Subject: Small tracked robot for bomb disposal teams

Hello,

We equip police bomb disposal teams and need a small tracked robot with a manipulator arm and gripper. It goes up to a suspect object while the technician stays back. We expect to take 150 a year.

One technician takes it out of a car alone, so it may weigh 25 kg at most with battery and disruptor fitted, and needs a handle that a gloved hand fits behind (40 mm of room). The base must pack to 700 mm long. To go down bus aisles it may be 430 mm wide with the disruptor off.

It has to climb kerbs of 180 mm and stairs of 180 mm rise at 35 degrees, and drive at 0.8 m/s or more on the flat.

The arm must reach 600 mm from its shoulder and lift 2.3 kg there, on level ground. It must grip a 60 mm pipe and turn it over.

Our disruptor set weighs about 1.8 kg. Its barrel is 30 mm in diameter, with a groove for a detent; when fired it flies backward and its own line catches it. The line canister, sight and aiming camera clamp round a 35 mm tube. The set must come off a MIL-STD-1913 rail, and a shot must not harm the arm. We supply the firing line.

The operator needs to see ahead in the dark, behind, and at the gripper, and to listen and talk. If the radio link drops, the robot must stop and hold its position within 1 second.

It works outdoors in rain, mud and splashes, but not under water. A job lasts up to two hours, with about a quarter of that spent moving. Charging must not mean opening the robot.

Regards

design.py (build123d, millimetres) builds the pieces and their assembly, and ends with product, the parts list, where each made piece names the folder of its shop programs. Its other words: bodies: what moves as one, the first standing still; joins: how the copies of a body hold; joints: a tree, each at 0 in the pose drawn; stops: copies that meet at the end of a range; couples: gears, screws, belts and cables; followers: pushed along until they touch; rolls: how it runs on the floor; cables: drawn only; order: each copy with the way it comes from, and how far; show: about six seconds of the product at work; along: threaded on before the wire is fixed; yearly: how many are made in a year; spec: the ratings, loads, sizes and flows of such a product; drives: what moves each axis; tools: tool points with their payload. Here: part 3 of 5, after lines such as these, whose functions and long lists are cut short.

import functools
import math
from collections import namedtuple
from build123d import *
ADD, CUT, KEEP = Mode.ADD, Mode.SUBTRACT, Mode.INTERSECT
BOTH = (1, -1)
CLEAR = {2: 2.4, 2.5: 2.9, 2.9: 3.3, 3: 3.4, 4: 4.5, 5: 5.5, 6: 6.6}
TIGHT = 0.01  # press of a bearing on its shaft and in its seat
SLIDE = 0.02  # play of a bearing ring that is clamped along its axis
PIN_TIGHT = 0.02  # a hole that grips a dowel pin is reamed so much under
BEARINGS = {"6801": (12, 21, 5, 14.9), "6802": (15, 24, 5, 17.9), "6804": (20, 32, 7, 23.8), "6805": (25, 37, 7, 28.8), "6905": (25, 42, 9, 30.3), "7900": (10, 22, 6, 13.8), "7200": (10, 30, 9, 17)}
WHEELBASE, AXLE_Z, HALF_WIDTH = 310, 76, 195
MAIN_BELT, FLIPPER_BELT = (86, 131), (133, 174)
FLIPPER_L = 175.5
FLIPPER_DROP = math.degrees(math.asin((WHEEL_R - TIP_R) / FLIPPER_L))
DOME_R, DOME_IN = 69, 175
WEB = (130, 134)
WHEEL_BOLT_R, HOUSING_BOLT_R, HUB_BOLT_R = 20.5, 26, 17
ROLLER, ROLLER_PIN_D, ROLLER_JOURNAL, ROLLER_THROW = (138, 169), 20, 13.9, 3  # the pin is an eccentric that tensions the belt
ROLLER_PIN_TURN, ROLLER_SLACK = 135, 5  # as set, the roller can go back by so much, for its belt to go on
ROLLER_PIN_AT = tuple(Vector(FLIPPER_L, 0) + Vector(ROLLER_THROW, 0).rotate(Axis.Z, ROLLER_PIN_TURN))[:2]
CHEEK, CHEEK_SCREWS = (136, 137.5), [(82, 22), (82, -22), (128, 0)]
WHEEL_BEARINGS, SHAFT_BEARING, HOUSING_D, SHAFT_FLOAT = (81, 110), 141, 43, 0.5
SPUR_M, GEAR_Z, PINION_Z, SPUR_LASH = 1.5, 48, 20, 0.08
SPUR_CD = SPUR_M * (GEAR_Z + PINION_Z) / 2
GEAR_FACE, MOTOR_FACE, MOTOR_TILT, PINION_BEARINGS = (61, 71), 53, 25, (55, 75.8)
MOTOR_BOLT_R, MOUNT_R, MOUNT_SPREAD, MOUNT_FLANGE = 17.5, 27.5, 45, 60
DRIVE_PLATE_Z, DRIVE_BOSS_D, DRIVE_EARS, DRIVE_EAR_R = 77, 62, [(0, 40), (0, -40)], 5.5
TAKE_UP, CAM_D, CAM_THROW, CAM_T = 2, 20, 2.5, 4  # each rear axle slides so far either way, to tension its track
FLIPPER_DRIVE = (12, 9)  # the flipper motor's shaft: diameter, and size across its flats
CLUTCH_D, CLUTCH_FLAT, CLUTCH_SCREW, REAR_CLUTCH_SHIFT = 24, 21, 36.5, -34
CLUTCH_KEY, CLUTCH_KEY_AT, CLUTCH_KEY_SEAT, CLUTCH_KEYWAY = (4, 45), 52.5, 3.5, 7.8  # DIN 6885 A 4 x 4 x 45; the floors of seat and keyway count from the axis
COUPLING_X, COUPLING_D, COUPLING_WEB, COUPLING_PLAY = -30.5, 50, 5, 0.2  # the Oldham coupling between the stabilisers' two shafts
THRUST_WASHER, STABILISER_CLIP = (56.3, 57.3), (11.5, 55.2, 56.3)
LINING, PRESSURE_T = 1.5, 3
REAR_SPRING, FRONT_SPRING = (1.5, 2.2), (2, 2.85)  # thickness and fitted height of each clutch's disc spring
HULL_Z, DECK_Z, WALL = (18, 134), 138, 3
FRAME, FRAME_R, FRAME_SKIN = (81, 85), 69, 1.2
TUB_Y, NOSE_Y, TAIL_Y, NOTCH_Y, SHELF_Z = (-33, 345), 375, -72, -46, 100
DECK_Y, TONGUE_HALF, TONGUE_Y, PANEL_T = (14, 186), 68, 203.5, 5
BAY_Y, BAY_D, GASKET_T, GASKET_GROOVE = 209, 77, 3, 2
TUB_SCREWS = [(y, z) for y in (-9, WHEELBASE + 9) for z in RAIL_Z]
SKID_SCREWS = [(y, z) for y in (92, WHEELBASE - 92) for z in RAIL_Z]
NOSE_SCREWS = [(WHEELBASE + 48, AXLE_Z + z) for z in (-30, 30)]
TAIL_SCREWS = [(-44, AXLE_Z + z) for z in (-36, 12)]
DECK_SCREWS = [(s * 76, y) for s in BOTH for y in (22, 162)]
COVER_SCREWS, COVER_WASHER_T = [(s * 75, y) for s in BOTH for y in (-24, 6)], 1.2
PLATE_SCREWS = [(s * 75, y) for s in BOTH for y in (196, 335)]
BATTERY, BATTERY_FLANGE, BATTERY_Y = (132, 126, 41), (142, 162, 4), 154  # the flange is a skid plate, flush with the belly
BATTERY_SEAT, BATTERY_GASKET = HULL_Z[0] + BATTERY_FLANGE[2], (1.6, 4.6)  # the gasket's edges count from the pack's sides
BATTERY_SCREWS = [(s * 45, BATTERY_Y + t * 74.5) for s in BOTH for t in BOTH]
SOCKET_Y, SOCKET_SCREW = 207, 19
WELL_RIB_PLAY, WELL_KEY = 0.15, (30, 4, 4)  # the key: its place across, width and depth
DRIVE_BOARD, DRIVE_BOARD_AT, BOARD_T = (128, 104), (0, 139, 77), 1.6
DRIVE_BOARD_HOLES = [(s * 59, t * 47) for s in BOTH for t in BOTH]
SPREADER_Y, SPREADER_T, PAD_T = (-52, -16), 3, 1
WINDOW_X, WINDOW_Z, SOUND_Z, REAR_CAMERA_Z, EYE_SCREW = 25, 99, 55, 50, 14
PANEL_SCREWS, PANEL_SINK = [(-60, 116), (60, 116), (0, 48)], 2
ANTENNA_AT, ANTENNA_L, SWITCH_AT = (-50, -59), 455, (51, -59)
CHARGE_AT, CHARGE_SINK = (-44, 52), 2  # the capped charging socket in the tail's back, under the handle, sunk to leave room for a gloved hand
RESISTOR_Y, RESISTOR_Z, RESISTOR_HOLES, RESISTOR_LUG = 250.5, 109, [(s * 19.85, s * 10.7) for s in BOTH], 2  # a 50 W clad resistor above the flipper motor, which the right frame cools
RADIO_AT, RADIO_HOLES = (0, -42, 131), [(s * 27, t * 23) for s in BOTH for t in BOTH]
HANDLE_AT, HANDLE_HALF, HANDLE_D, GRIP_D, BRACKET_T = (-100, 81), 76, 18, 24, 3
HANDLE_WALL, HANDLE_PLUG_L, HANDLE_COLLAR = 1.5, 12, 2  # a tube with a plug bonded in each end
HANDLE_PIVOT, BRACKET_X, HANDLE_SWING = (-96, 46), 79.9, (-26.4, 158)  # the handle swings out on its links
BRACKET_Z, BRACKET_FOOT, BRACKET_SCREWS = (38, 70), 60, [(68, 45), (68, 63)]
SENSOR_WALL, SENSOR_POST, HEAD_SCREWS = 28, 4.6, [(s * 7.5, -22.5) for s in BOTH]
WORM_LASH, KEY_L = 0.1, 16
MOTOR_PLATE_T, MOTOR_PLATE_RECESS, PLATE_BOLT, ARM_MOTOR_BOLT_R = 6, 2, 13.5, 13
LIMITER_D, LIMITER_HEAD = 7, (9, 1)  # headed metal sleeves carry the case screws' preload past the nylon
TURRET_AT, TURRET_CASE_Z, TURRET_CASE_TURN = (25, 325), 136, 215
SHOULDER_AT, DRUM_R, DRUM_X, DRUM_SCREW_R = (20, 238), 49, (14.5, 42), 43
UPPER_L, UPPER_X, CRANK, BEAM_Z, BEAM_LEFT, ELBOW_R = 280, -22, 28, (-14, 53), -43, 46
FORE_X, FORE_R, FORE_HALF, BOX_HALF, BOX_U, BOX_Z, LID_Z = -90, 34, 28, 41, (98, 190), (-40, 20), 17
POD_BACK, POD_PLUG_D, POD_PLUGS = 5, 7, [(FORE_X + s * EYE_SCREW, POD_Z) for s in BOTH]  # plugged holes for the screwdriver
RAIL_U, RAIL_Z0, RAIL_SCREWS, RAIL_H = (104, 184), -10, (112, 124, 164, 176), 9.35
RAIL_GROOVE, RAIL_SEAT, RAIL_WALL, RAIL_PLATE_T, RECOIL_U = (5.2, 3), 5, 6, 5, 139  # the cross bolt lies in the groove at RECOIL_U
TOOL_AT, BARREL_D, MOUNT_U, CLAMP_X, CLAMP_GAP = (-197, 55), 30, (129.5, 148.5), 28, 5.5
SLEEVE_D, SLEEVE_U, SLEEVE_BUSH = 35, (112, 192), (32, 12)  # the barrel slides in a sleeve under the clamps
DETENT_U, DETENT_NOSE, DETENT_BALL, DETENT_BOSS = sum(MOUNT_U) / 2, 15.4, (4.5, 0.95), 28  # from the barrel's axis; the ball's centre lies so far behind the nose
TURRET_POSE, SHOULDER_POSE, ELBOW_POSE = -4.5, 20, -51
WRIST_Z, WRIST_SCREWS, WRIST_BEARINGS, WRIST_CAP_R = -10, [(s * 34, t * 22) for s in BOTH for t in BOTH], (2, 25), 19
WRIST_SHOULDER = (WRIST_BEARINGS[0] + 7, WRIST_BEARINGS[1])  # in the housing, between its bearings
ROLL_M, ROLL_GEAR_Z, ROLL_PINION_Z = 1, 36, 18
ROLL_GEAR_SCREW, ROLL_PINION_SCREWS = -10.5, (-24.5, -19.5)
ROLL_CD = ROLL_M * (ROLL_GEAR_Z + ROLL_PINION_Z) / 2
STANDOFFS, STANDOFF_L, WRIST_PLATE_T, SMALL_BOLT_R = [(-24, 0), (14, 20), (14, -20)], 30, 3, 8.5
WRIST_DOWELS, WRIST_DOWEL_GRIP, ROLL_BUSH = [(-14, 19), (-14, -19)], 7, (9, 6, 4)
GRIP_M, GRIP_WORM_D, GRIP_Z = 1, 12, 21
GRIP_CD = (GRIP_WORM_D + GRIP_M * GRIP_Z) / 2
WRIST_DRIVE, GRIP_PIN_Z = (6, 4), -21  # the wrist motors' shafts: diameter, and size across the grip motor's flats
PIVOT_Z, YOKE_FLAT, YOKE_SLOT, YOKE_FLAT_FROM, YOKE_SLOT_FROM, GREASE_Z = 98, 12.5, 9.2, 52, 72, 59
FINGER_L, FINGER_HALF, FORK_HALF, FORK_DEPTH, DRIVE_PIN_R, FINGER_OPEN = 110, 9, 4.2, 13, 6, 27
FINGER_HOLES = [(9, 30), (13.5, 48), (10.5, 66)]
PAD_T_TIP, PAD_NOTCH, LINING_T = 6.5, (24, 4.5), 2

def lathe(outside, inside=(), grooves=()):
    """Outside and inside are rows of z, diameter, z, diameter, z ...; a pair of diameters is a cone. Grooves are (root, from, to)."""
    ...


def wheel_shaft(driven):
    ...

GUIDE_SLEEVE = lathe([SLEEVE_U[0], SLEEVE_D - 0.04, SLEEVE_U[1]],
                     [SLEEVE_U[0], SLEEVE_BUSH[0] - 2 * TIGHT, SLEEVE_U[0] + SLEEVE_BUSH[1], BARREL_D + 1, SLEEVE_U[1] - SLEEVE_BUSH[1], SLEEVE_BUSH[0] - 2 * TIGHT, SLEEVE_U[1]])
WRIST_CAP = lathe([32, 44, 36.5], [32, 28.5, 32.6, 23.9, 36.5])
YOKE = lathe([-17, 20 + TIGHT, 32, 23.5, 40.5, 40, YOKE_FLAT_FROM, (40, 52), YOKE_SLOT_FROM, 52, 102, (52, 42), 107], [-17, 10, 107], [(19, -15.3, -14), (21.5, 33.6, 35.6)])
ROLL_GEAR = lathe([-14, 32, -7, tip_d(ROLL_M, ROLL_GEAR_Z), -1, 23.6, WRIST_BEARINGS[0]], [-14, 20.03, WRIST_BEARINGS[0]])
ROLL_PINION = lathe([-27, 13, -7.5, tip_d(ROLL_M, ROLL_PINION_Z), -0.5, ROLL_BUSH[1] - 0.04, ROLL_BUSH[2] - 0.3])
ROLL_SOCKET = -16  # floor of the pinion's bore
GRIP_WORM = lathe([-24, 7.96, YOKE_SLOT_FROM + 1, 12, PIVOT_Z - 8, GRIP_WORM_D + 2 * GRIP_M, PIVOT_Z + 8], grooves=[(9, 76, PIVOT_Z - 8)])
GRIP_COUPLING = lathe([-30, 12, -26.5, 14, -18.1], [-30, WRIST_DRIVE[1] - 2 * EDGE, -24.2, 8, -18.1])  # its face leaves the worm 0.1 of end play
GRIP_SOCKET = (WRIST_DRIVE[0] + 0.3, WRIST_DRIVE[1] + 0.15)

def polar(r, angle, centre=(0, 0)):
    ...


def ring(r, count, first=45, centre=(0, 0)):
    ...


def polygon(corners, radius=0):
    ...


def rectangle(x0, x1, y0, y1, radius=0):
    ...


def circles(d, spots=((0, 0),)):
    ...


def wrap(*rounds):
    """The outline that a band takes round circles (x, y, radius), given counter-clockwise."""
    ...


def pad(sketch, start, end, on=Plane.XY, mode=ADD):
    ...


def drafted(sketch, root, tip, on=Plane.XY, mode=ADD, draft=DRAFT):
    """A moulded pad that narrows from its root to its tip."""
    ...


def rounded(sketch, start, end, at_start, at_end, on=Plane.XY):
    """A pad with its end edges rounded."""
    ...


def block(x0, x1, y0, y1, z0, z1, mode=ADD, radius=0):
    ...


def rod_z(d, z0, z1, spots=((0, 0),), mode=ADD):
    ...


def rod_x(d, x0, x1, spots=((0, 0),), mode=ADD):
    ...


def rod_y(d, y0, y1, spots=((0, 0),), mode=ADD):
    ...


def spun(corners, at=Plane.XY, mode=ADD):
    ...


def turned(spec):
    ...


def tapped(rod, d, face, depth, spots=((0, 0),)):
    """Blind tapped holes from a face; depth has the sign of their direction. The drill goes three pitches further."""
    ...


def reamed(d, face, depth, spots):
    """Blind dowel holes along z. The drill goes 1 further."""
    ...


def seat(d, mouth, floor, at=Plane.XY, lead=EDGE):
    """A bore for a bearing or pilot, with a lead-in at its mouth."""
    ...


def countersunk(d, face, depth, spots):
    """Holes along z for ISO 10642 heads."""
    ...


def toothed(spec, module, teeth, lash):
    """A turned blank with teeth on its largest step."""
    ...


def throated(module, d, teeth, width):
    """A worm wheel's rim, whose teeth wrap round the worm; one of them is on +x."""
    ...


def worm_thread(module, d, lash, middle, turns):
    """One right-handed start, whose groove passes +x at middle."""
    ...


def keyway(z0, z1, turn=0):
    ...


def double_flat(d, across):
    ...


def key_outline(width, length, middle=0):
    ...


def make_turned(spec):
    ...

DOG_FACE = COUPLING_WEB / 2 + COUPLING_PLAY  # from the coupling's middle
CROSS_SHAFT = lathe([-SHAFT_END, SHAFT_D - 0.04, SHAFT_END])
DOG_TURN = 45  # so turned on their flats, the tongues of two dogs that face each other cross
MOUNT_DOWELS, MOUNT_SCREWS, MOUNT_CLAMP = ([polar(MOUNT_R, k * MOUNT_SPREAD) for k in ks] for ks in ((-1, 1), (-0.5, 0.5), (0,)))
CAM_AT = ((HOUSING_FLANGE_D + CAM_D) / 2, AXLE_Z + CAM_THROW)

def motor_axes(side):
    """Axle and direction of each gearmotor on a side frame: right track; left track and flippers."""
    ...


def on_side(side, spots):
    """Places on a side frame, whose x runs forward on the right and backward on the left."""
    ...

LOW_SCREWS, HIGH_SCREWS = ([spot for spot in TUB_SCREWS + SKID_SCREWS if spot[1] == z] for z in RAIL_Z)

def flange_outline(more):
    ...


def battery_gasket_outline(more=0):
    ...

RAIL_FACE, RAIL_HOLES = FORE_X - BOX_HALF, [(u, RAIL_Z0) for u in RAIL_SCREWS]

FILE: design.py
def make_wrist_housing():
    high = (BOX_Z[1] - BOX_Z[0]) / 2
    with BuildPart() as housing:
        block(-BOX_HALF, BOX_HALF, -high, high, 0, 5, radius=4)
        block(-29, 29, -26, 26, 5, 10, radius=6)
        rod_z(44, 10, WRIST_BEARINGS[1] + 7)
        seat(32 + SLIDE, 32, WRIST_SHOULDER[1])  # the cap clamps the front bearing
        seat(32 + SLIDE, 0, WRIST_SHOULDER[0])
        rod_z(28.5, *WRIST_SHOULDER, mode=CUT)
        rod_z(CLEAR[4], 0, 5, WRIST_SCREWS, CUT)
        tapped(rod_z, 2.5, 32, -7, ring(WRIST_CAP_R, 4))
        tapped(rod_z, 3, 0, 6, STANDOFFS)
        reamed(4 - PIN_TIGHT, 0, WRIST_DOWEL_GRIP, WRIST_DOWELS)
        seat(ROLL_BUSH[0] - 2 * TIGHT, 0, ROLL_BUSH[2], Plane((ROLL_CD, 0, 0)))
    return housing.part


def make_wrist_cap():
    with BuildPart() as cap:
        turned(WRIST_CAP)
        rod_z(CLEAR[2.5], 32, 37, ring(WRIST_CAP_R, 4), CUT)
    return cap.part


SMALL_MOTOR_BOLTS = [spot for x in (0, ROLL_CD) for spot in ring(SMALL_BOLT_R, 2, 90, (x, 0))]


def wrist_plate_outline():
    (a, b, c), (upper, lower) = STANDOFFS, WRIST_DOWELS
    return wrap((*a, 5), (*lower, 4.5), (*c, 5), (ROLL_CD, 0, 11), (*b, 5), (*upper, 4.5))


def make_wrist_plate():
    """Two dowels set it on the housing, and it centres both motors by their pilots."""
    with BuildPart() as plate:
        pad(wrist_plate_outline(), 0, WRIST_PLATE_T)
        for x in (0, ROLL_CD):
            seat(10 + SLIDE, 0, WRIST_PLATE_T, Plane((x, 0, 0)))
        rod_z(4 + SLIDE, 0, WRIST_PLATE_T, WRIST_DOWELS, CUT)
        rod_z(CLEAR[3], 0, WRIST_PLATE_T, STANDOFFS, CUT)
        rod_z(CLEAR[2], 0, WRIST_PLATE_T, SMALL_MOTOR_BOLTS, CUT)
    return plate.part


def make_yoke():
    with BuildPart() as yoke:
        turned(YOKE)
        for s in BOTH:
            block(-30, 30, s * YOKE_FLAT, s * 30, YOKE_FLAT_FROM, 110, CUT)
        block(-30, 30, -YOKE_SLOT, YOKE_SLOT, YOKE_SLOT_FROM, 110, CUT)
        rod_y(5 - PIN_TIGHT, -15, 15, [(s * GRIP_CD, PIVOT_Z) for s in BOTH], CUT)
        rod_y(4, -YOKE_FLAT, 0, [(0, GREASE_Z)], CUT)  # a screw closes this way for grease to the worm's bushes
    return yoke.part


def make_roll_gear():
    with BuildPart() as gear:
        toothed(ROLL_GEAR, ROLL_M, ROLL_GEAR_Z, SPUR_LASH)
        rod_x(4, 0, 17, [(0, ROLL_GEAR_SCREW)], CUT)
        rod_y(4, 0, 17, [(0, ROLL_GEAR_SCREW)], CUT)
    return gear.part


def make_roll_pinion():
    """Its stub runs in a bush of the housing, which takes the tooth force off the motor's shaft."""
    with BuildPart() as pinion:
        toothed(ROLL_PINION, ROLL_M, ROLL_PINION_Z, SPUR_LASH)
        reamed(WRIST_DRIVE[0] + SLIDE, ROLL_PINION["outside"][0], ROLL_SOCKET - ROLL_PINION["outside"][0], [(0, 0)])
        rod_x(3, 0, 7, [(0, z) for z in ROLL_PINION_SCREWS], CUT)
    return pinion.part


def make_grip_worm():
    with BuildPart() as worm:
        turned(GRIP_WORM)
        worm_thread(GRIP_M, GRIP_WORM_D, WORM_LASH, PIVOT_Z, 3)
        rod_x(3, -5, 5, [(0, GRIP_PIN_Z)], CUT)
    return worm.part


def make_grip_coupling():
    """Pinned to the worm, it takes the grip's thrust to the yoke's bush. Its closed socket lies round the motor's flats: 115 MPa of shear in them at the stall."""
    with BuildPart() as coupling:
        turned(GRIP_COUPLING)
        pad(double_flat(*GRIP_SOCKET), *GRIP_COUPLING["inside"][:3:2], mode=CUT)
        rod_x(3 - PIN_TIGHT, -8, 8, [(0, GRIP_PIN_Z)], CUT)
    return coupling.part


DRIVE_PIN_HOLES = [(0, s * DRIVE_PIN_R) for s in BOTH]  # an odd number of teeth: one hole for each finger
PAD_SEAT, PAD_FROM = PAD_T_TIP - GRIP_CD, FINGER_L - 26
HOLLOW = [(PAD_SEAT, PAD_FROM), (5, 46), polar(9, 150)]


def make_finger():
    with BuildSketch() as outline:
        with BuildLine():
            CenterArc((0, 0), 9, 150, 190)
            ThreePointArc(polar(9, 340), (21, 48), (PAD_SEAT + 4, FINGER_L))
            Polyline((PAD_SEAT + 4, FINGER_L), (PAD_SEAT, FINGER_L), (PAD_SEAT, PAD_FROM))
            ThreePointArc(*HOLLOW)
        make_face()
    with BuildPart() as finger:
        pad(outline.sketch, -FINGER_HALF, FINGER_HALF)
        block(-15, 25, -15, FORK_DEPTH, -FORK_HALF, FORK_HALF, CUT)
        rod_z(5.03, -FINGER_HALF, FINGER_HALF, mode=CUT)
        rod_z(3 - PIN_TIGHT, -FINGER_HALF, FINGER_HALF, DRIVE_PIN_HOLES[:1], CUT)
        rod_z(6, -FINGER_HALF, FINGER_HALF, FINGER_HOLES, CUT)
    return finger.part


def make_finger_pad():
    """The notch's outer flank still leans inward when the fingers are splayed on a 60 mm pipe."""
    grip, (wide, deep), middle = 0.1 - GRIP_CD, PAD_NOTCH, FINGER_L - 12
    notch = [(grip, middle + wide / 2), (grip + deep, middle), (grip, middle - wide / 2)]
    with BuildPart() as rubber:
        pad(polygon([(grip, PAD_FROM), (PAD_SEAT, PAD_FROM), (PAD_SEAT, FINGER_L), (PAD_SEAT + 4, FINGER_L), (PAD_SEAT + 1, FINGER_L + 5), (grip, FINGER_L + 5), *notch]), 0, 20)
    return rubber.part


def lining_arc():
    """Centre and radius of the hollow, and where the lining starts and ends on it."""
    hollow = Edge.make_three_point_arc(*HOLLOW)
    return hollow.arc_center, hollow.radius, hollow @ 0.01, hollow @ 0.75


def make_finger_lining():
    """A strip of black rubber in a finger's hollow"""
    centre, r, *ends = lining_arc()
    middle, *rays = (tuple(corner)[:2] for corner in (centre, *[centre + (end - centre) * 2 for end in ends]))
    with BuildPart() as rubber:
        pad((circles(2 * r, [middle]) - circles(2 * (r - LINING_T), [middle])) & polygon([middle, *rays[::-1]]), 0, 2 * FINGER_HALF)
    return rubber.part


MOUNT_JAWS, CLAMP_SCREWS = (RAIL_Z0 - 20, RAIL_Z0 + 23), [(TOOL_AT[1] + CLAMP_X, z) for z in (4.7, 14.3)]
MOUNT_SET_SCREWS = [(RAIL_Z0, MOUNT_U[1] - RECOIL_U + s * 5) for s in BOTH]  # on the lands beside the recoil groove
CROSS_BOLT = (RAIL_FACE - RAIL_H + RAIL_GROOVE[1] - 2.6, MOUNT_U[1] - RECOIL_U)

SPARE_HOLES = {-1: (RAIL_FACE - 20, [(y, 15.5) for y in (-26, 8, 22)]), 1: (RAIL_FACE - 8, [(y, 15.5) for y in (47, 60)])}  # on each side: face and places; screws close them


def make_guide_sleeve():
    """A shot throws the barrel out of it backward, to be caught by its line. The arm feels only the detent, about 65 N: 13 N m at the turret."""
    with BuildPart() as sleeve:
        turned(GUIDE_SLEEVE)
        rod_x(8.2, 0, SLEEVE_D, [(0, DETENT_U)], CUT)
    return sleeve.part

def make_tool_mount():
    """Seen along the barrel; z runs backward from its front face."""
    x, y = TOOL_AT
    thick, back = MOUNT_U[1] - MOUNT_U[0], RAIL_FACE - 20
    with BuildSketch() as outline:
        add(rectangle(back, RAIL_FACE - 1, *MOUNT_JAWS, 3) + rectangle(back, back + 12, RAIL_Z0, y + 12, 3))
        add(rectangle(x, back + 12, y - 12, y + 12, 3) + circles(SLEEVE_D + 12, [TOOL_AT]) + rectangle(x - 12, x + 12, y, y + CLAMP_X + 6, 3))
        add(rectangle(x - 8, x + 8, y - DETENT_BOSS, y, 2))
        offset(amount=5.5)
        offset(amount=-5.5)
    # The slot bears on the lower flanks of a MIL-STD-1913 rail
    slot = [(-4, 8.2), (3.55, 8.2), (8.55, 13.2), (RAIL_H + 2.6, 13.2)]
    with BuildPart() as mount:
        pad(outline.sketch, 0, thick)
        throat = polygon([(RAIL_FACE - h, RAIL_Z0 + w) for h, w in slot] + [(RAIL_FACE - h, RAIL_Z0 - w) for h, w in slot[::-1]])
        pad(offset(offset(throat, -2.6, mode=Mode.PRIVATE), 2.6, mode=Mode.PRIVATE), 0, thick, mode=CUT)
        rod_z(SLEEVE_D, 0, thick, [TOOL_AT], CUT)
        rod_y(8, y - DETENT_BOSS, y, [(x, MOUNT_U[1] - DETENT_U)], CUT)
        for side, (face, spots) in SPARE_HOLES.items():
            tapped(rod_x, 3, face, -side * 6.8, spots)
        block(x - CLAMP_GAP / 2, x + CLAMP_GAP / 2, y, y + 40, 0, thick, CUT)
        rod_x(CLEAR[5], x - 13, x, CLAMP_SCREWS, CUT)
        rod_x(5, x, x + 13, CLAMP_SCREWS, CUT)
        rod_x(4, back, RAIL_FACE - RAIL_H, MOUNT_SET_SCREWS, CUT)
        # The cross bolt places the mount along its rail, and keeps the jaws from spreading
        rod_y(5.1, MOUNT_JAWS[0], RAIL_Z0, [CROSS_BOLT], CUT)
        tapped(rod_y, 5, RAIL_Z0, 21, [CROSS_BOLT])
    return mount.part


# Bought parts, to their outside sizes
def socket_hole(across, top, depth):
    pad(polygon(ring(across / 3**0.5, 6, 0)), top - depth, top, mode=CUT)


def shank(d, length):
    return [(0, -length), (0.39 * d, -length), (d / 2, 0.12 * d - length)]


def make_cap_screw(d, length):
    head, key = {2: (3.8, 1.5), 2.5: (4.5, 2), 3: (5.5, 2.5), 4: (7, 3), 5: (8.5, 4)}[d]
    with BuildPart() as screw:
        spun(shank(d, length) + [(d / 2, 0), (head / 2, 0), (head / 2, 0.9 * d), (0.45 * head, d), (0, d)])
        socket_hole(key, d, 0.55 * d)
    return screw.part


def make_button_screw(d, length):
    head, key = {3: (5.7, 2), 4: (7.6, 2.5), 5: (9.5, 3), 6: (10.5, 4)}[d]
    with BuildPart() as screw:
        spun(shank(d, length) + [(d / 2, 0), (head / 2, 0), (head / 2, 0.08 * d), (0.45 * head, 0.22 * d), (0.22 * head, 0.55 * d), (0, 0.55 * d)])
        socket_hole(key, 0.55 * d, 0.33 * d)
    return screw.part


def make_sunk_screw(d, length):
    with BuildPart() as screw:
        spun(shank(d, length) + [(d / 2, -0.62 * d), (1.12 * d, 0), (0, 0)])
        socket_hole({3: 2, 4: 2.5, 5: 3}[d], 0, 0.44 * d)
    return screw.part


def make_tapping_screw(d, length):
    with BuildPart() as screw:
        spun([(0, -length), (0.1 * d, -length), (d / 2, 0.8 * d - length), (d / 2, 0), (0.95 * d, 0), (0.95 * d, 0.48 * d), (0.62 * d, 0.83 * d), (0, 0.83 * d)])
        block(-0.45 * d, 0.45 * d, -0.1 * d, 0.1 * d, 0.4 * d, d, CUT)
        block(-0.1 * d, 0.1 * d, -0.45 * d, 0.45 * d, 0.4 * d, d, CUT)
    return screw.part


def make_set_screw(d, length):
    with BuildPart() as screw:
        spun(shank(d, length) + [(d / 2, 0), (0, 0)])
        socket_hole(d / 2, 0, d / 2)
    return screw.part


def make_tube(outside, bore, z0, z1):
    with BuildPart() as tube:
        rod_z(outside, z0, z1)
        if bore:
            rod_z(bore, z0, z1, mode=CUT)
    return tube.part


def make_pin(d, length):
    return make_turned(lathe([0, d, length]))


def make_nut(d, across, height):
    with BuildPart() as nut:
        pad(polygon(ring(across / 3**0.5, 6, 0)) - circles(d), 0, height)
    return nut.part


def make_lock_nut():
    with BuildPart() as nut:
        add(make_nut(6, 10, 5.2))
        spun([(3, 5.2), (4.7, 5.2), (4, 7), (3, 7)])
    return nut.part


def make_inner_ring(size, raceway=0):
    bore, _, width, land = BEARINGS[size]
    with BuildPart() as inner:
        add(make_tube(land, bore, 0, width))
        if raceway:
            pad(circles(land + 1) - circles(land - 2 * raceway), width / 2 - 1.1, width / 2 + 1.1, mode=CUT)
    return inner.part


def make_outer_ring(size, raceway=0):
    _, outside, width, land = BEARINGS[size]
    with BuildPart() as outer:
        add(make_tube(outside, land + 0.4, 0, width))
        if raceway:
            add(make_tube(land + 1, land + 0.4 - 2 * raceway, width / 2 - 1, width / 2 + 1))
    return outer.part


def make_circlip(groove, outside, lugs, thickness=1.2, gap=3, eye_d=2, spread=14):
    eyes = [polar((groove + lugs) / 4, 180 + s * spread) for s in BOTH]
    with BuildPart() as clip:
        pad(circles(outside) + (circles(lugs) & rectangle(-lugs, 0, -5.5, 5.5)) - circles(groove) - rectangle(-lugs, 0, -gap / 2, gap / 2) - circles(eye_d, eyes), 0, thickness)
    return clip.part


def make_o_ring(bore, cord):
    with BuildPart() as seal:
        Torus((bore + cord) / 2, cord / 2)
    return seal.part


def make_blanking_plug():
    r = POD_PLUG_D / 2
    with BuildPart() as plug:
        spun([(0, -POD_BACK - 2), (r - 0.5, -POD_BACK - 2), (r + 0.7, -POD_BACK), (r + 0.3, -POD_BACK), (r + 0.3, 0), (r + 1.2, 0), (r + 0.8, 1), (0, 1.2)])
    return plug.part


def make_shaft_seal():
    with BuildPart() as seal:
        spun([(14, 2.6), (15, 1.5), (17.3, 1.5), (17.3, 0), (18.5, 0), (18.5, 4), (14, 4)])
    return seal.part


def make_key(width, length):
    with BuildPart() as key:
        pad(key_outline(width, length), 0, width, Plane.YZ)
    return key.part


def make_disc_spring(outside, bore, thickness, height):
    """As fitted. The rear clutch's presses with 2150 N and slips at 30 N m, the front one's with 2870 N and at 40 N m; the nuts set this."""
    with BuildPart() as spring:
        spun([(bore / 2, 0), (outside / 2, height - thickness), (outside / 2, height), (bore / 2, thickness)])
    return spring.part


def make_worm_wheel(gears):
    with BuildPart() as wheel:
        throated(gears.module, gears.d, gears.teeth, gears.width)
        rod_z(28.6, -8, 8)
        rod_z(25.03, -8, 8, mode=CUT)
        for turn in gears.keys:
            keyway(-8, 8, turn)
    return wheel.part


def make_finger_wheel():
    with BuildPart() as wheel:
        throated(GRIP_M, GRIP_WORM_D, GRIP_Z, 8)
        rod_z(5.03, -4, 4, mode=CUT)
        rod_z(3, -4, 4, DRIVE_PIN_HOLES, CUT)
    return wheel.part


def make_bush():
    return make_turned(lathe([-8, 10, 0, 15, 0.9, 14.8, 1], [-8, 8, 1]))


def make_limiter(length):
    with BuildPart() as limiter:
        rod_z(LIMITER_D, -length, 0)
        rod_z(LIMITER_HEAD[0], 0, LIMITER_HEAD[1])
        rod_z(4.3, -length, LIMITER_HEAD[1], mode=CUT)
    return limiter.part


def make_standoff():
    with BuildPart() as standoff:
        pad(polygon(ring(5.5 / 3**0.5, 6, 0)), -STANDOFF_L, 0)
        rod_z(3, 0, 5)
        rod_z(3, -STANDOFF_L, 7 - STANDOFF_L, mode=CUT)
    return standoff.part


# Gearmotors: diameter, length, gearhead length, pilot, shaft, and the thread, depth and places of the face screws
TRACK_MOTOR = (42, 112, 44, 25, 8, 4, 8, ring(MOTOR_BOLT_R, 4))
FLIPPER_MOTOR = (42, 132, 68, 25, FLIPPER_DRIVE[0], *TRACK_MOTOR[5:])  # four planetary stages, the motor and a flat brake
ARM_MOTOR = (32, 94, 36, 16, 6, 3, 6, ring(ARM_MOTOR_BOLT_R, 4))
TURRET_MOTOR = (32, 88, *ARM_MOTOR[2:])
WRIST_MOTOR = (22, 58, 26, 10, WRIST_DRIVE[0], 2, 4.5, ring(SMALL_BOLT_R, 2, 90))


def make_gearmotor(d, length, gearhead, pilot, shaft, thread, depth, screws):
    with BuildPart() as motor:
        turned(lathe([-length, d - 6, 9 - length, d - 2, -gearhead, d, 0, pilot, 1.5]))
        rod_z(shaft + 0.06, -12, 2, mode=CUT)
        rod_z(shaft + 2.1, -12, -9.9, mode=CUT)
        rod_z(thread, -depth, 0, screws, CUT)
    return motor.part


def make_flatted_shaft(d, length, flat, sides, shoulder=2.5):
    with BuildPart() as shaft:
        rod_z(d, -11.9, length)
        rod_z(d + 2, -11.95, -9.95)
        if sides == 1:
            block(flat, d, -d, d, 4, length, CUT)
        else:
            for s in BOTH:
                block(-d, d, s * flat, s * d, shoulder, length, CUT)
    return shaft.part


def make_keyed_shaft(d, length):
    with BuildPart() as shaft:
        rod_z(d, -11.9, length)
        rod_z(d + 2, -11.95, -9.95)
        pad(wrap((0, 8, 1.5), (0, 21, 1.5)), 2, d / 2 + 1.2, Plane.YZ)  # DIN 6885 A 3 x 3 x 16
    return shaft.part


def make_read_head():
    with BuildPart() as head:
        block(-10.5, 10.5, -25.5, -19.5, 0, 2)
        block(-4.5, 4.5, -25.5, -17, 0, 4.5)
        rod_z(2.7, 0, 2, HEAD_SCREWS, CUT)
    return head.part


def make_tilt_sensor():
    with BuildPart() as sensor:
        block(-2, 2, -2, 2, 0, 1)
    return sensor.part


def make_eye():
    with BuildPart() as eye:
        block(-18, 18, -10, 10, -2.5, 0, radius=4)
        block(-9, 9, -9, 9, -10, -2.5)
        spun([(0, 0), (10, 0), (10, 10.5), (8, 11), (7, 10), (4, 11), (0, 11.3)])
        rod_z(CLEAR[2.9], -2.5, 0, [(s * EYE_SCREW, 0) for s in BOTH], CUT)
    return eye.part


def make_radio():
    with BuildPart() as radio:
        block(-31, 31, -27, 27, -2.5, 0, radius=3)
        block(-22, 22, -27, 27, -16, -2.5, radius=2)
        rod_z(CLEAR[2.5], -2.5, 0, RADIO_HOLES, CUT)
    return radio.part


def make_antenna():
    top = ANTENNA_L
    with BuildPart() as antenna:
        spun([(0, -10), (5, -10), (5, 0), (11.5, 0), (11.5, 118), (9.5, 123), (9.3, top - 47), (10.5, top - 44), (10.5, top - 7), (8.5, top - 2.5), (5, top), (0, top)])
    return antenna.part


def make_switch():
    return make_turned(lathe([-18, 8, -10, 10, 0, 17, 13, 10, 17]))


def make_charge_socket():
    return make_turned(lathe([-16, 8, -10, 10, 0, 14, 2, 15, 8]))


def make_brake_resistor():
    with BuildPart() as resistor:
        block(-25, 25, -7, 7, 0, 15)
        for x, y in RESISTOR_HOLES:
            block(x - 5, x + 5, 0, math.copysign(14.5, y), 0, RESISTOR_LUG)
        rod_z(3.2, 0, RESISTOR_LUG, RESISTOR_HOLES, CUT)
    return resistor.part


def make_grip():
    with BuildPart() as grip:
        ribs = [corner for k in range(-4, 5) for corner in ((10.3, 8 * k - 3), (11.8, 8 * k - 1.8), (11.8, 8 * k + 1.8), (10.3, 8 * k + 3))]
        end = [(10.8, 38), (10.8, 58), (GRIP_D / 2, 60), (GRIP_D / 2, 68), (HANDLE_D / 2, 69)]
        spun([(r, -z) for r, z in end[::-1]] + ribs + end)
    return grip.part


def make_battery():
    (w, l, h), (x, wide, deep) = BATTERY, WELL_KEY
    mouth = Plane((0, SOCKET_Y - BATTERY_Y, h))
    with BuildPart() as battery:
        block(-w / 2, w / 2, -l / 2, l / 2, 0, h, radius=3)
        chamfer(battery.faces().sort_by(Axis.Z)[-1].edges(), 1)
        block(x - wide / 2, x + wide / 2, -l / 2, deep - l / 2, 0, h, CUT)
        pad(Pos(0, -BATTERY_Y) * flange_outline(0), -BATTERY_FLANGE[2], 0)
        pad(Pos(0, -BATTERY_Y) * battery_gasket_outline(0.5), -GASKET_GROOVE, 0, mode=CUT)
        pad(rectangle(-13.3, 13.3, -5.3, 5.3), -7, 0, mouth, CUT)
        drafted(rectangle(-14.3, 14.3, -6.3, 6.3), 0, -2, mouth, CUT, 30)
        countersunk(4, -BATTERY_FLANGE[2], BATTERY_FLANGE[2], [(x, y - BATTERY_Y) for x, y in BATTERY_SCREWS])
    return battery.part


def make_battery_socket():
    with BuildPart() as socket:
        block(-13, 13, -5, 5, -16, 5)
        chamfer(socket.faces().sort_by(Axis.Z)[0].edges(), 1)
        block(-23, 23, -5, 5, 0, 2.5)
        rod_z(CLEAR[2.9], 0, 2.5, [(s * SOCKET_SCREW, 0) for s in BOTH], CUT)
    return socket.part


def make_rail():
    side = [(7.85, 0), (7.85, 3.2), (10.6, 5.95), (10.6, 6.5), (7.75, RAIL_H)]  # MIL-STD-1913
    with BuildPart() as rail:
        pad(polygon(side + [(-w, h) for w, h in side[::-1]]), -RAIL_U[0], -RAIL_U[1], Plane.XZ)
        for u in range(RAIL_U[0] + 5, RAIL_U[1], 10):
            block(-11, 11, u - RAIL_GROOVE[0] / 2, u + RAIL_GROOVE[0] / 2, RAIL_H - RAIL_GROOVE[1], RAIL_H, CUT)
        rod_z(10, RAIL_SEAT, RAIL_H, [(0, u) for u in RAIL_SCREWS], CUT)
        rod_z(CLEAR[5], 0, RAIL_SEAT, [(0, u) for u in RAIL_SCREWS], CUT)
    return rail.part


def make_plunger():
    with BuildPart() as plunger:
        spun([(0, -4.5), (0, -16), (4, -16), (4, -0.8), (3.2, 0), (2.12, 0), (2.3, -0.5), (2.3, -4.5)])
        socket_hole(4, -12, 4)
    return plunger.part


def make_plunger_ball():
    with BuildPart() as ball:
        with Locations((0, 0, -DETENT_BALL[1])):
            Sphere(DETENT_BALL[0] / 2)
    return ball.part


# The tool set is bought whole: only its inert outside is drawn, along y from the elbow
ALONG_Y, CANISTER_AT = Plane((0, 0, 0), z_dir=(0, 1, 0)), (-66, 8)


def make_tool_barrel():
    with BuildPart() as barrel:
        spun([(0, 45), (21, 45), (21, 104), (18, 112), (BARREL_D / 2, 112), (BARREL_D / 2, 215), (13, 289), (12, 290), (8, 290), (8, 270), (0, 270)], ALONG_Y)
        rod_y(10, 72, 113, ring(24.3, 8, 22.5), CUT)  # flutes
        spun([(BARREL_D / 2 + out, DETENT_U + s * (1.85 + out)) for s, out in ((-1, -1.1), (-1, 1), (1, 1), (1, -1.1))], ALONG_Y, CUT)  # groove for the detent
    return barrel.part


def make_tool_breech():
    with BuildPart() as breech:
        spun([(0, -36), (2, -36), (2, -42), (11, -42), (12, -41), (12, -27), (18, -26), (18, -16), (16, -15), (16, -9), (21, -7), (22, -5), (22, 43), (21, 45), (0, 45)], ALONG_Y)
        with Locations(Plane.XZ.offset(21) * Pos(0, 25.5)):  # eye for the line
            Torus(9, 2)
        rod_y(3, -3, 42, [(28, -4)])  # wire bail
        for u, out in ((-1, 38), (40, 30)):
            rod_x(3.4, 20, out, [(u, -4)])
    return breech.part


def collar(u0, u1):
    rod_y(SLEEVE_D + 10, u0, u1)
    rod_y(SLEEVE_D, u0 - 1, u1 + 1, mode=CUT)


def make_canister():
    x, z = CANISTER_AT
    with BuildPart() as canister:
        spun([(0, -106), (39, -106), (39, 108), (41, 109), (41, 125), (39, 127), (0, 127)], Plane((x, 0, z), z_dir=(0, 1, 0)))
        block(x, -12, 113, 127, -9, 14)
        block(x - 28, x - 10, 111, 123, z + 28, z + 40, radius=2)  # catch of the front cover
        block(-35, -26, 113, 205, -22, -1)  # ribbed rail beside the barrel
        for u in range(135, 205, 10):
            block(-36, -25, u - 2.5, u + 2.5, -4, 0, CUT)
        collar(113, 127)
    return canister.part


def make_canister_cap():
    x, z = CANISTER_AT
    with BuildPart() as cap:
        spun([(0, -108.5), (37, -108.5), (38, -110), (41, -110), (42, -109), (42, -92), (39, -92), (39, -106), (0, -106)], Plane((x, 0, z), z_dir=(0, 1, 0)))
        block(x + 1, x + 4, -114, -108, z - 22, z + 2)
    return cap.part


def make_aiming_camera():
    with BuildPart() as camera:
        block(-12, 12, 154, 172, 16, 56)
        add(rounded(rectangle(-22, 22, 54, 100, 3), -192, -158, 1, 1, Plane.XZ))
        spun([(0, 124), (5, 124), (5, 120), (9, 120), (9, 158), (15, 192), (15, 212), (12, 213), (12, 218), (13, 219), (13, 248), (9, 250), (8, 247), (0, 247)], Plane((0, 0, 79), z_dir=(0, 1, 0)))
        collar(154, 172)
    return camera.part


def make_laser_sight():
    with BuildPart() as sight:
        block(-14, 14, 174, 190, -56, -16)
        add(rounded(rectangle(-23, 23, -97, -55, 3), -205, -162, 1, 1, Plane.XZ))
        spun([(0, 146), (12, 146), (14, 148), (14, 240), (12, 242), (5, 242), (5, 239), (0, 239)], Plane((0, 0, -73), z_dir=(0, 1, 0)))
        rod_x(9, -38, -20, [(184, -76)])
        pad(circles(21, [(184, -76)]) - circles(4, ring(11.3, 10, 0, (184, -76))), -51, -37, Plane.YZ)
        for z in (-34, -46):  # ribs and knobs of the clamp
            block(-17, 17, 173, 191, z - 3, z + 3, radius=1)
            rod_x(5, -20, 20, [(182, z)])
        collar(174, 190)
    return sight.part


# Assembly. Each copy is listed with its place and body; each sub-assembly gives its steps in order.
# Machine screws, set screws and nuts get medium threadlocker. Deck and arm plate have gaskets; the fixed seams, the other covers,
# the windows and the battery socket are bedded in silicone against splashes. Neither compound is drawn
places, bodies, joins, joints, stops, couples, followers, drives = {}, {"hull": []}, [], [], [], [], [], []
UP, DOWN, OUT_X, FLIP = (0, 0, 1), (0, 0, -1), (1, 0, 0), Rot(180, 0, 0)
HULL = Location()
TURRET = Pos(*TURRET_AT) * Rot(0, 0, TURRET_POSE)
UPPER = TURRET * Pos(0, *SHOULDER_AT) * Rot(SHOULDER_POSE, 0, 0)
FORE = UPPER * Pos(0, UPPER_L, 0) * Rot(ELBOW_POSE, 0, 0)
WRIST = FORE * Pos(FORE_X, BOX_U[1], WRIST_Z) * Rot(-90, 0, 0)


def point(frame, local=(0, 0, 0)):
    return [round(v, 3) for v in (frame * Pos(*local)).position]


def way(frame, local=UP):
    return [round(v, 6) for v in ((frame * Pos(*local)).position - frame.position).normalized()]


def moves(frame, *steps):
    return [[round(a - b, 3) for a, b in zip(point(frame, step), point(frame))] for step in steps]


def facing(origin, direction, x_dir=None):
    return Plane(origin, x_dir=x_dir, z_dir=direction).location


def place(piece, frame, body):
    places.setdefault(piece, []).append(frame)
    name = f"{piece}-{len(places[piece])}"
    bodies.setdefault(body, []).append(name)
    return name


def put(names, frame=None, local=UP, travel=60, **words):
    step = {"put": [names] if isinstance(names, str) else list(names), **words}
    return step if frame is None else {**step, "from": way(frame, local), "travel": travel}


def group(name, steps, frame, local, travel, **words):
    return [{"group": name, "steps": steps}, put("@" + name, frame, local, travel, **words)]


def screws(piece, frame, spots, z, body, flip=False, into=None):
    """Fasteners that go in along the frame's z, from above or, flipped, from below."""
    names = [place(piece, frame * Pos(x, y, z) * (FLIP if flip else Pos()), body) for x, y in spots]
    joins.extend([name, into, "press"] for name in names if into)  # inserts are melted in
    return put(names, frame, DOWN if flip else UP, 25)


def bearing(size, frame, shaft, shaft_body, seat, seat_body):
    rings = place(f"Inner ring {size}", frame, shaft_body), place(f"Outer ring {size}", frame, seat_body)
    joins.extend([ring, on, "press"] for ring, on in zip(rings, (shaft, seat)) if on)
    return rings


def hinge(name, on, moves, frame, axis=UP, **words):
    joints.append({"name": name, "type": "hinge", "on": on, "moves": moves, "at": point(frame), "axis": way(frame, axis), **words})


def side_frame(side, y=0, z=0):
    """z points outward on that side, y up."""
    return facing((0, y, z), (side, 0, 0), (0, side, 0))


def flipper_frame(side, front):
    return facing((0, WHEELBASE * front, AXLE_Z), (side, 0, 0), (0, *polar(1, -FLIPPER_DROP if front else 180 + FLIPPER_DROP)))


def hand_name(side):
    return "right" if side > 0 else "left"


def end_name(front):
    return "front" if front else "rear"


def eye(piece, frame, body, **way_in):
    return [put(place(piece, frame, body), **(way_in or {"frame": frame, "local": DOWN, "travel": 14})), screws("Tapping screw", frame, [(s * EYE_SCREW, 0) for s in BOTH], -2.5, body, True)]


def wheel_unit(side, front, turn=0):
    """Housing, hollow shaft and bearings on a drive plate or, at the right front, on the frame; with the track gear at the rear."""
    at, body = side_frame(side, WHEELBASE * front, AXLE_Z), f"{hand_name(side)} {end_name(front)} wheel"
    housing, shaft = place("Bearing housing", at * Rot(0, 0, turn), "hull"), place("Idler shaft" if front else "Drive shaft", at, body)
    inner, outer = (bearing("6805", at * Pos(0, 0, z), shaft, body, housing, "hull") for z in WHEEL_BEARINGS)
    seal, bush = place("Shaft seal", at * Pos(0, 0, 118), "hull"), place("Shaft bush", at * Pos(0, 0, wheel_shaft(not front)["inside"][0]), body)
    joins.extend([[seal, housing, "press"], [bush, shaft, "press"]])
    small = bearing("6801", at * Pos(0, 0, SHAFT_BEARING), None, f"{end_name(front)} flippers", shaft, body)
    # A tube through the housing backs the outboard bearing's inner ring as the shaft is pressed in; the inboard bearing follows, under a ram that bears on both its rings
    steps = [put(housing), put(outer, at, UP, 20), put(seal, at, UP, 10), put(shaft, at, UP, 80), put(inner, at, DOWN, 35), put(small, at, UP, 10), put(bush, at, DOWN, 15)]
    steps = group(body + " unit", steps if front else steps + [put(place("Key", at * Pos(9, 0, GEAR_FACE[1]), body), at, OUT_X, 10)], at, UP, 40)
    screw, face = ("Button screw M4x10", FRAME[0]) if front and side > 0 else ("Sunk screw M4x16", DRIVE_PLATE_Z)
    steps.append(screws(screw, at * Rot(0, 0, turn), ring(HOUSING_BOLT_R, 4), face, "hull", True))
    gear = None
    if not front:
        gear = place("Track gear", at, body)
        steps.append(put(gear, at, DOWN, 30))
    steps.append(put(place("Circlip 25", at * Pos(0, 0, (WHEEL_BEARINGS[0] if front else GEAR_FACE[0]) - 1.2), body), in_place="opened"))
    return steps, gear


def spur_drive(joint, side, y, angle, motor, rating, gear=None, gear_x=0, gear_steps=()):
    """An axle and its gearmotor, built on their drive plate and put through the frame. The pinion is set to mesh with a gear that has a tooth toward gear_x."""
    toward = angle if side > 0 else 180 - angle
    axle = side_frame(side, y, AXLE_Z) * Rot(0, 0, toward)
    at = axle * Pos(SPUR_CD, 0)
    turning = at * Rot(0, 0, 180 + 180 / PINION_Z + (toward - gear_x) * GEAR_Z / PINION_Z)
    body, (wheel, track_gear) = joint + " pinion", wheel_unit(side, y > 0, toward)
    unit = place(motor, at * Pos(0, 0, MOTOR_FACE), "hull"), place(motor + " shaft", turning * Pos(0, 0, MOTOR_FACE), body)
    plate, mount, pinion = place("Drive plate", axle, "hull"), place("Motor mount", at, "hull"), place("Flipper pinion" if gear else "Pinion", turning, body)
    inner, outer = (bearing("6802", at * Pos(0, 0, z), pinion, body, seat, "hull") for z, seat in zip(PINION_BEARINGS, (None, plate)))
    hinge(body, "hull", body, at * Pos(0, 0, GEAR_FACE[0]), (0, 0, side))
    couples.append({"follows": body, "drive": joint, "ratio": -GEAR_Z / PINION_Z, "between": [pinion, gear or track_gear]})
    drives.append({"joint": joint, "by": list(unit), "brake": True, **rating})
    drive = [put(mount), put(unit, at, DOWN, 35), screws("Sunk screw M4x12", at, ring(MOTOR_BOLT_R, 4), MOUNT_FLANGE, "hull"),
             screws("Pin 3x10", at, MOUNT_DOWELS, DRIVE_PLATE_Z - 7, "hull", into=mount)]
    # The pinion takes both its bearings on the press, with their backs free; mount and motor then slide on by hand
    steps = [put(plate), put(outer, at, DOWN, 10)] + group(body, [put(pinion), put(inner, at, DOWN, 10)], at, DOWN, 10)
    steps += [*wheel, *gear_steps] + group(joint + " drive", drive, at, DOWN, 35) + [screws("Sunk screw M4x12", at, MOUNT_SCREWS, FRAME[0], "hull")]
    return group(joint + " cassette", steps, at, DOWN, 110 if gear else 75) + [screws("Button screw M5x8", axle, DRIVE_EARS, FRAME[1], "hull"), screws("Button screw M4x16", at, MOUNT_CLAMP, FRAME[1], "hull")]


def clutch(front):
    """A flipper shaft with its friction clutch: a gear in front, a torque arm at the rear."""
    body = f"{end_name(front)} flippers"
    at = flipper_frame(-1, True) if front else flipper_frame(1, False) * Pos(0, 0, REAR_CLUTCH_SHIFT)
    z, (spring, height) = GEAR_FACE[0] - LINING - PRESSURE_T, ("Heavy disc spring", FRONT_SPRING[1]) if front else ("Disc spring", REAR_SPRING[1])
    hub = place("Clutch hub", at, body)
    linings = [place("Clutch lining", at * Pos(0, 0, h), body) for h in (GEAR_FACE[1], GEAR_FACE[0] - LINING)]
    driver = place("Clutch gear", at, body) if front else place("Torque arm", facing((REAR_CLUTCH_SHIFT + GEAR_FACE[0], 0, AXLE_Z), OUT_X, (0, -1, 0)), "hull")
    stack = [linings[0], driver, linings[1], place("Pressure plate", at * Pos(0, 0, z), body), place(spring, at * Pos(0, 0, z - height), body), place("Clutch nut", at * Pos(0, 0, z - height - 12), body)]
    if front:
        stack.append(place("Magnet ring 20", at * Pos(0, 0, SENSOR_WALL + 0.5), body))
        joins.append([stack[-1], hub, "glue"])
    shaft, key = place("Cross shaft" if front else "Stabiliser shaft", flipper_frame(1, front), body), place("Clutch key", at * Pos(CLUTCH_KEY_SEAT, 0, CLUTCH_KEY_AT), body)
    steps = [put(shaft), put(key, at, OUT_X, 10)] + group(body + " clutch", [put(hub)] + [put(piece, at, DOWN, 50) for piece in stack], at, UP, 200)
    steps.append(screws("Set screw M4x6", at * facing((0, 0, CLUTCH_SCREW), (0, 1, 0)), [(0, 0)], CROSS_SHAFT["outside"][1] / 2 + 6, body))
    hinge(body, "hull", body, Pos(0, WHEELBASE * front, AXLE_Z), OUT_X, **({} if front else {"range": [-180 - 2 * math.floor(FLIPPER_DROP), 0], "holds_by": [linings[1], driver]}))
    return steps, driver


def stabiliser_half(side):
    """One stabiliser's shaft with its half of the coupling. It goes into its wheel shaft from inside, up to its thrust washer."""
    at, body, middle = flipper_frame(side, False), "rear flippers", side * COUPLING_X
    steps = clutch(False)[0] if side > 0 else [put(place("Stabiliser stub", at, body))]
    steps += [put(place("Circlip 12", at * Pos(0, 0, THRUST_WASHER[0] - 1), body), in_place="opened"), put(place("Thrust washer", at, body), at, UP, 135),
              put(place("Coupling dog", at * Pos(0, 0, middle + DOG_FACE) * Rot(0, 0, DOG_TURN), body), at, DOWN, 25)]
    if side > 0:
        steps.append(put(place("Coupling disc", at * Pos(0, 0, middle) * Rot(0, 0, DOG_TURN), body), at, DOWN, 12))
    return group(f"{hand_name(side)} stabiliser shaft", steps, at, DOWN, 135)


def corded_belt(name, frame, body):
    belt, cord = place(f"{name} belt", frame, body), place(f"{name} cord", frame, body)
    joins.append([belt, cord, "overmould"])
    return belt, [{"group": belt.lower(), "steps": [put(cord), put(belt, in_place="poured")]}, put("@" + belt.lower(), in_place="wound")]


def running_gear(side):
    """Wheels, belts and flippers of one side."""
    hand, steps, wheels = hand_name(side), [], []
    for front in (0, 1):
        at, body = side_frame(side, WHEELBASE * front, AXLE_Z), f"{hand} {end_name(front)} wheel"
        wheels.append(place("Wheel", at, body))
        hinge(body if front else f"{hand} track", "hull", body, at * Pos(0, 0, WEB[0]), (0, 0, side))
        steps += [put(wheels[-1], at, UP, 110), screws("Cap screw M4x10", at, ring(WHEEL_BOLT_R, 6, 0), WEB[1], body)]
    belt, fitting = corded_belt("Main", side_frame(1, 0, AXLE_Z) * Pos(0, 0, side * sum(MAIN_BELT) / 2), "hull")
    couples.append({"follows": f"{hand} front wheel", "drive": f"{hand} track", "between": wheels[::-1], "belt": belt})
    steps += fitting
    for front in (0, 1):
        at, body, name = flipper_frame(side, front), f"{end_name(front)} flippers", f"{hand} {end_name(front)} roller"
        tip, pin = at * Pos(FLIPPER_L, 0), at * Pos(*ROLLER_PIN_AT) * Rot(0, 0, ROLLER_PIN_TURN - 90)
        flipper, roller = place("Flipper", at, body), place("Tip roller", tip, name)
        belt, fitting = corded_belt("Flipper", at * Pos(0, 0, sum(FLIPPER_BELT) / 2), body)
        hinge(name, body, name, tip * Pos(0, 0, ROLLER[0]), (0, 0, side))
        couples.append({"follows": name, "drive": f"{hand} front wheel" if front else f"{hand} track", "between": [roller, wheels[front]], "belt": belt})
        # The belt is hung on its wheel first. The flipper goes into it from outside with its roller turned back, so the belt never passes the skin
        steps += fitting + group(f"{hand} {end_name(front)} flipper", [
            put(flipper), screws("Insert M4", at, ring(HUB_BOLT_R, 4), DOME_IN, body, True, flipper), put(place("Flipper hub", at, body), at, DOWN, 45),
            screws("Cap screw M4x12", at, ring(HUB_BOLT_R, 4), DOME_IN - 5, body, True), put(place("Roller pin", pin, body), tip, UP, 50), put(roller, tip, DOWN, 35),
            screws("Insert M4", at, CHEEK_SCREWS, CHEEK[1], body, True, flipper), put(place("Flipper cheek", at, body), at, DOWN, 10),
            screws("Button screw M4x8", at, CHEEK_SCREWS, CHEEK[0], body, True), screws("Button screw M5x10", pin, [(0, 0)], CHEEK[0], body, True)], at, UP, 70)
        steps += [screws("Shaft washer", at, [(0, 0)], 186, body), screws("Button screw M5x12", at, [(0, 0)], 187.5, body)]
    return steps


def handle():
    """Stowed under the radio box, it swings out for carrying; a disc spring at each pivot keeps it where it is put."""
    at, pivot = facing((0, *HANDLE_AT), OUT_X), facing((0, *HANDLE_PIVOT), OUT_X)
    bar, grip = place("Handle", at, "handle"), place("Handle grip", at, "handle")
    links = [place("Handle link", Plane.YZ.offset(x).location, "handle") for x in (HANDLE_HALF, -HANDLE_HALF - BRACKET_T)]
    plugs = [put(place("Handle plug", end * Pos(0, 0, HANDLE_HALF - HANDLE_COLLAR), "handle"), end, UP, 15) for end in (at, at * FLIP)]
    joins.extend([piece, bar, "glue"] for piece in [grip] + [step["put"][0] for step in plugs])
    steps = group("handle", [put(bar), put(grip, at, UP, 155), *plugs] + [step for s, link in zip(BOTH, links) for step in (
        put(link, at, (0, 0, s), 10), screws("Button screw M6x12", at, [(0, 0)], s * (HANDLE_HALF + BRACKET_T), "handle", s < 0))], HULL, (0, -1, 0), 40)
    springs = []
    for side in BOTH:
        end = pivot if side > 0 else pivot * FLIP
        springs.append(place("Pivot spring", end * Pos(0, 0, HANDLE_HALF + BRACKET_T), "hull"))
        steps += [put(springs[-1], HULL, (0, -1, 0), 25), screws("Button screw M6x16", end, [(0, 0)], BRACKET_X + BRACKET_T, "hull"), screws("Lock nut M6", end, [(0, 0)], HANDLE_HALF, "hull", True)]
    hinge("handle", "hull", "handle", pivot, range=list(HANDLE_SWING), holds_by=[springs[0], links[0]])
    return steps

def base():
    tub, top = place("Tub", HULL, "hull"), place("Deck frame", HULL, "hull")
    board, socket = Pos(*DRIVE_BOARD_AT), Pos(0, SOCKET_Y, BATTERY_SEAT + BATTERY[2] + 9)
    sensor = side_frame(-1, WHEELBASE, AXLE_Z) * Pos(0, 0, SENSOR_WALL)
    drive_board, tilt = place("Drive board", board, "hull"), place("Tilt sensor", board * Pos(25, 20, BOARD_T), "hull")
    joins.append([tilt, drive_board, "glue"])  # soldered
    steps = [put(tub)] + [screws("Insert M4", side_frame(s), on_side(s, LOW_SCREWS), FRAME[0], "hull", into=tub) for s in BOTH] + [
        screws("Insert M4", HULL, BATTERY_SCREWS, BATTERY_SEAT, "hull", True, tub),
        put(place("Battery socket", socket, "hull"), HULL, UP, 25), screws("Tapping screw", socket, [(s * SOCKET_SCREW, 0) for s in BOTH], 2.5, "hull"),
        put(place("Read head", sensor, "hull"), sensor, UP, 70), screws("Small tapping screw", sensor, HEAD_SCREWS, 2, "hull"),
        put(place("Heat spreader", board * Pos(0, 0, 0.2 - PAD_T - SPREADER_T), "hull"), HULL, UP, 80), put(place("Thermal pad", board * Pos(0, 0, 0.1 - PAD_T), "hull"), HULL, UP, 80),
        *group("drive board", [put(drive_board), put(tilt, board, UP, 10)], HULL, UP, 80), screws("Long tapping screw", board, [h for h in DRIVE_BOARD_HOLES if h[1] < 0], BOARD_T, "hull"),
        screws("Tapping screw", board, [h for h in DRIVE_BOARD_HOLES if h[1] > 0], BOARD_T, "hull")]
    front_clutch, clutch_gear = clutch(True)
    for side in BOTH:
        at, hand = side_frame(side), hand_name(side)
        cam = at * Pos(*on_side(side, [CAM_AT])[0], FRAME[1])
        module = [put(place(f"{hand.title()} frame", at * Pos(0, 0, FRAME[0]), "hull"))]
        module += spur_drive(f"{hand} track", side, *motor_axes(side)[0], "Track motor", {"rated": 4.8, "peak": 12, "speed": 780})
        module += [put(place("Tension cam", cam, "hull"), at, UP, 12), screws("Washer M4", cam, [(0, 0)], CAM_T, "hull"), screws("Button screw M4x8", cam, [(0, 0)], CAM_T + 0.8, "hull")]
        if side > 0:
            cooled = side_frame(-1, RESISTOR_Y, RESISTOR_Z) * Pos(0, 0, -FRAME[0])
            module += wheel_unit(side, True)[0] + [put(place("Brake resistor", cooled, "hull"), cooled, UP, 10), screws("Cap screw M3x6", cooled, RESISTOR_HOLES, RESISTOR_LUG, "hull")]
        else:
            module += spur_drive("front flippers", side, *motor_axes(side)[1], "Flipper motor", {"rated": 35, "peak": 40, "speed": 41}, clutch_gear, 180 + FLIPPER_DROP,
                                 group("cross shaft", front_clutch, at, DOWN, 115))
        steps += group(f"{hand} side", module + stabiliser_half(side), at, UP, 160 if side > 0 else 280) + [screws("Sunk screw M4x12", at, on_side(side, TUB_SCREWS[::2]), FRAME[1], "hull")]
    module = [put(top)] + [screws("Insert M4", side_frame(s), on_side(s, HIGH_SCREWS), FRAME[0], "hull", into=top) for s in BOTH]
    module += [screws("Insert M4", HULL, DECK_SCREWS, HULL_Z[1], "hull", into=top), screws("Insert M5", HULL, COVER_SCREWS, HULL_Z[1], "hull", into=top), screws("Insert M5", HULL, PLATE_SCREWS, DECK_Z, "hull", into=top)]
    steps += group("deck frame", module, HULL, UP, 25)
    for side in BOTH:
        at, skid = side_frame(side), place("Track skid", HULL if side > 0 else Pos(0, WHEELBASE) * Rot(0, 0, 180), "hull")
        steps += [screws("Sunk screw M4x12", at, on_side(side, TUB_SCREWS[1::2]), FRAME[1], "hull"), put(skid, at, UP, 70), screws("Button screw M4x16", at, on_side(side, SKID_SCREWS), FRAME[1] + 4, "hull")]

    nose = place("Nose", HULL, "hull")
    window = lambda x, z, y=NOSE_Y - 10: facing((x, y, z), (0, 1, 0), OUT_X)
    sound = [place(piece, window(s * WINDOW_X, SOUND_Z, NOSE_Y - 4), "hull") for piece, s in (("Speaker", 1), ("Microphone", -1))]
    joins.extend([piece, nose, "glue"] for piece in sound)
    module = [put(nose)] + [screws("Insert M4", side_frame(s), on_side(s, NOSE_SCREWS), FRAME[0], "hull", into=nose) for s in BOTH]
    module += eye("Camera", window(-WINDOW_X, WINDOW_Z), "hull") + eye("Infrared lamp", window(WINDOW_X, WINDOW_Z), "hull") + [put(sound, HULL, (0, -1, 0), 35)]
    module.append(screws("Short tapping screw", Plane.XZ.location, PANEL_SCREWS, PANEL_SINK - NOSE_Y, "hull", True))
    steps += group("nose", module, HULL, (0, 1, 0), 50) + [screws("Sunk screw M4x12", side_frame(s), on_side(s, NOSE_SCREWS), FRAME[1], "hull") for s in BOTH]

    tail, back = place("Tail", HULL, "hull"), facing((0, TAIL_Y, 0), (0, -1, 0), OUT_X)
    feet = [(s * x, z) for s in BOTH for x, z in BRACKET_SCREWS]
    module = [put(tail)] + [screws("Insert M4", side_frame(s), on_side(s, TAIL_SCREWS), FRAME[0], "hull", into=tail) for s in BOTH] + [screws("Insert M4", back, feet, 0, "hull", into=tail)]
    module += eye("Camera", back * Pos(0, REAR_CAMERA_Z, -10), "hull")
    for piece, spot in (("Antenna", ANTENNA_AT), ("Main switch", SWITCH_AT)):
        module += [put(place(piece, Pos(*spot, SHELF_Z), "hull"), HULL, UP, 25), put(place("Panel nut", Pos(*spot, SHELF_Z - PANEL_T) * FLIP, "hull"), HULL, DOWN, 16)]
    inlet = back * Pos(*CHARGE_AT, -CHARGE_SINK)
    module += [put(place("Charge socket", inlet, "hull"), back, UP, 25), put(place("Panel nut", inlet * Pos(0, 0, -PANEL_T) * FLIP, "hull"), back, DOWN, 16)]
    module += [put([place(f"{hand_name(s).title()} bracket", HULL, "hull") for s in BOTH], back, UP, 30), screws("Button screw M4x10", back, feet, BRACKET_T, "hull")]
    steps += group("tail", module, back, UP, 60) + [screws("Sunk screw M4x12", side_frame(s), on_side(s, TAIL_SCREWS), FRAME[1], "hull") for s in BOTH] + handle()

    steps += [put(place("Deck gasket", Pos(0, 0, HULL_Z[1] - (GASKET_T - GASKET_GROOVE) / 2), "hull"), HULL, UP, 20), put(place("Deck", HULL, "hull"), HULL, UP, 30), screws("Button screw M4x10", HULL, DECK_SCREWS, DECK_Z, "hull")]
    radio = Pos(*RADIO_AT)
    steps += group("tail cover", [put(place("Tail cover", HULL, "hull")), put(place("Radio computer", radio, "hull"), HULL, DOWN, 40), screws("Cap screw M2.5x6", radio, RADIO_HOLES, -2.5, "hull", True)], HULL, UP, 60)
    steps += [screws("Washer M5", HULL, COVER_SCREWS, DECK_Z, "hull"), screws("Button screw M5x12", HULL, COVER_SCREWS, DECK_Z + COVER_WASHER_T, "hull")]
    steps += running_gear(1) + running_gear(-1)
    pack = [put(place("Battery", Pos(0, BATTERY_Y, BATTERY_SEAT), "hull")), put(place("Battery gasket", Pos(0, 0, BATTERY_SEAT - (GASKET_T + GASKET_GROOVE) / 2), "hull"), HULL, UP, 50)]
    return steps + group("battery", pack, HULL, DOWN, 60) + [screws("Sunk screw M4x12", HULL, BATTERY_SCREWS, HULL_Z[0], "hull", True)]
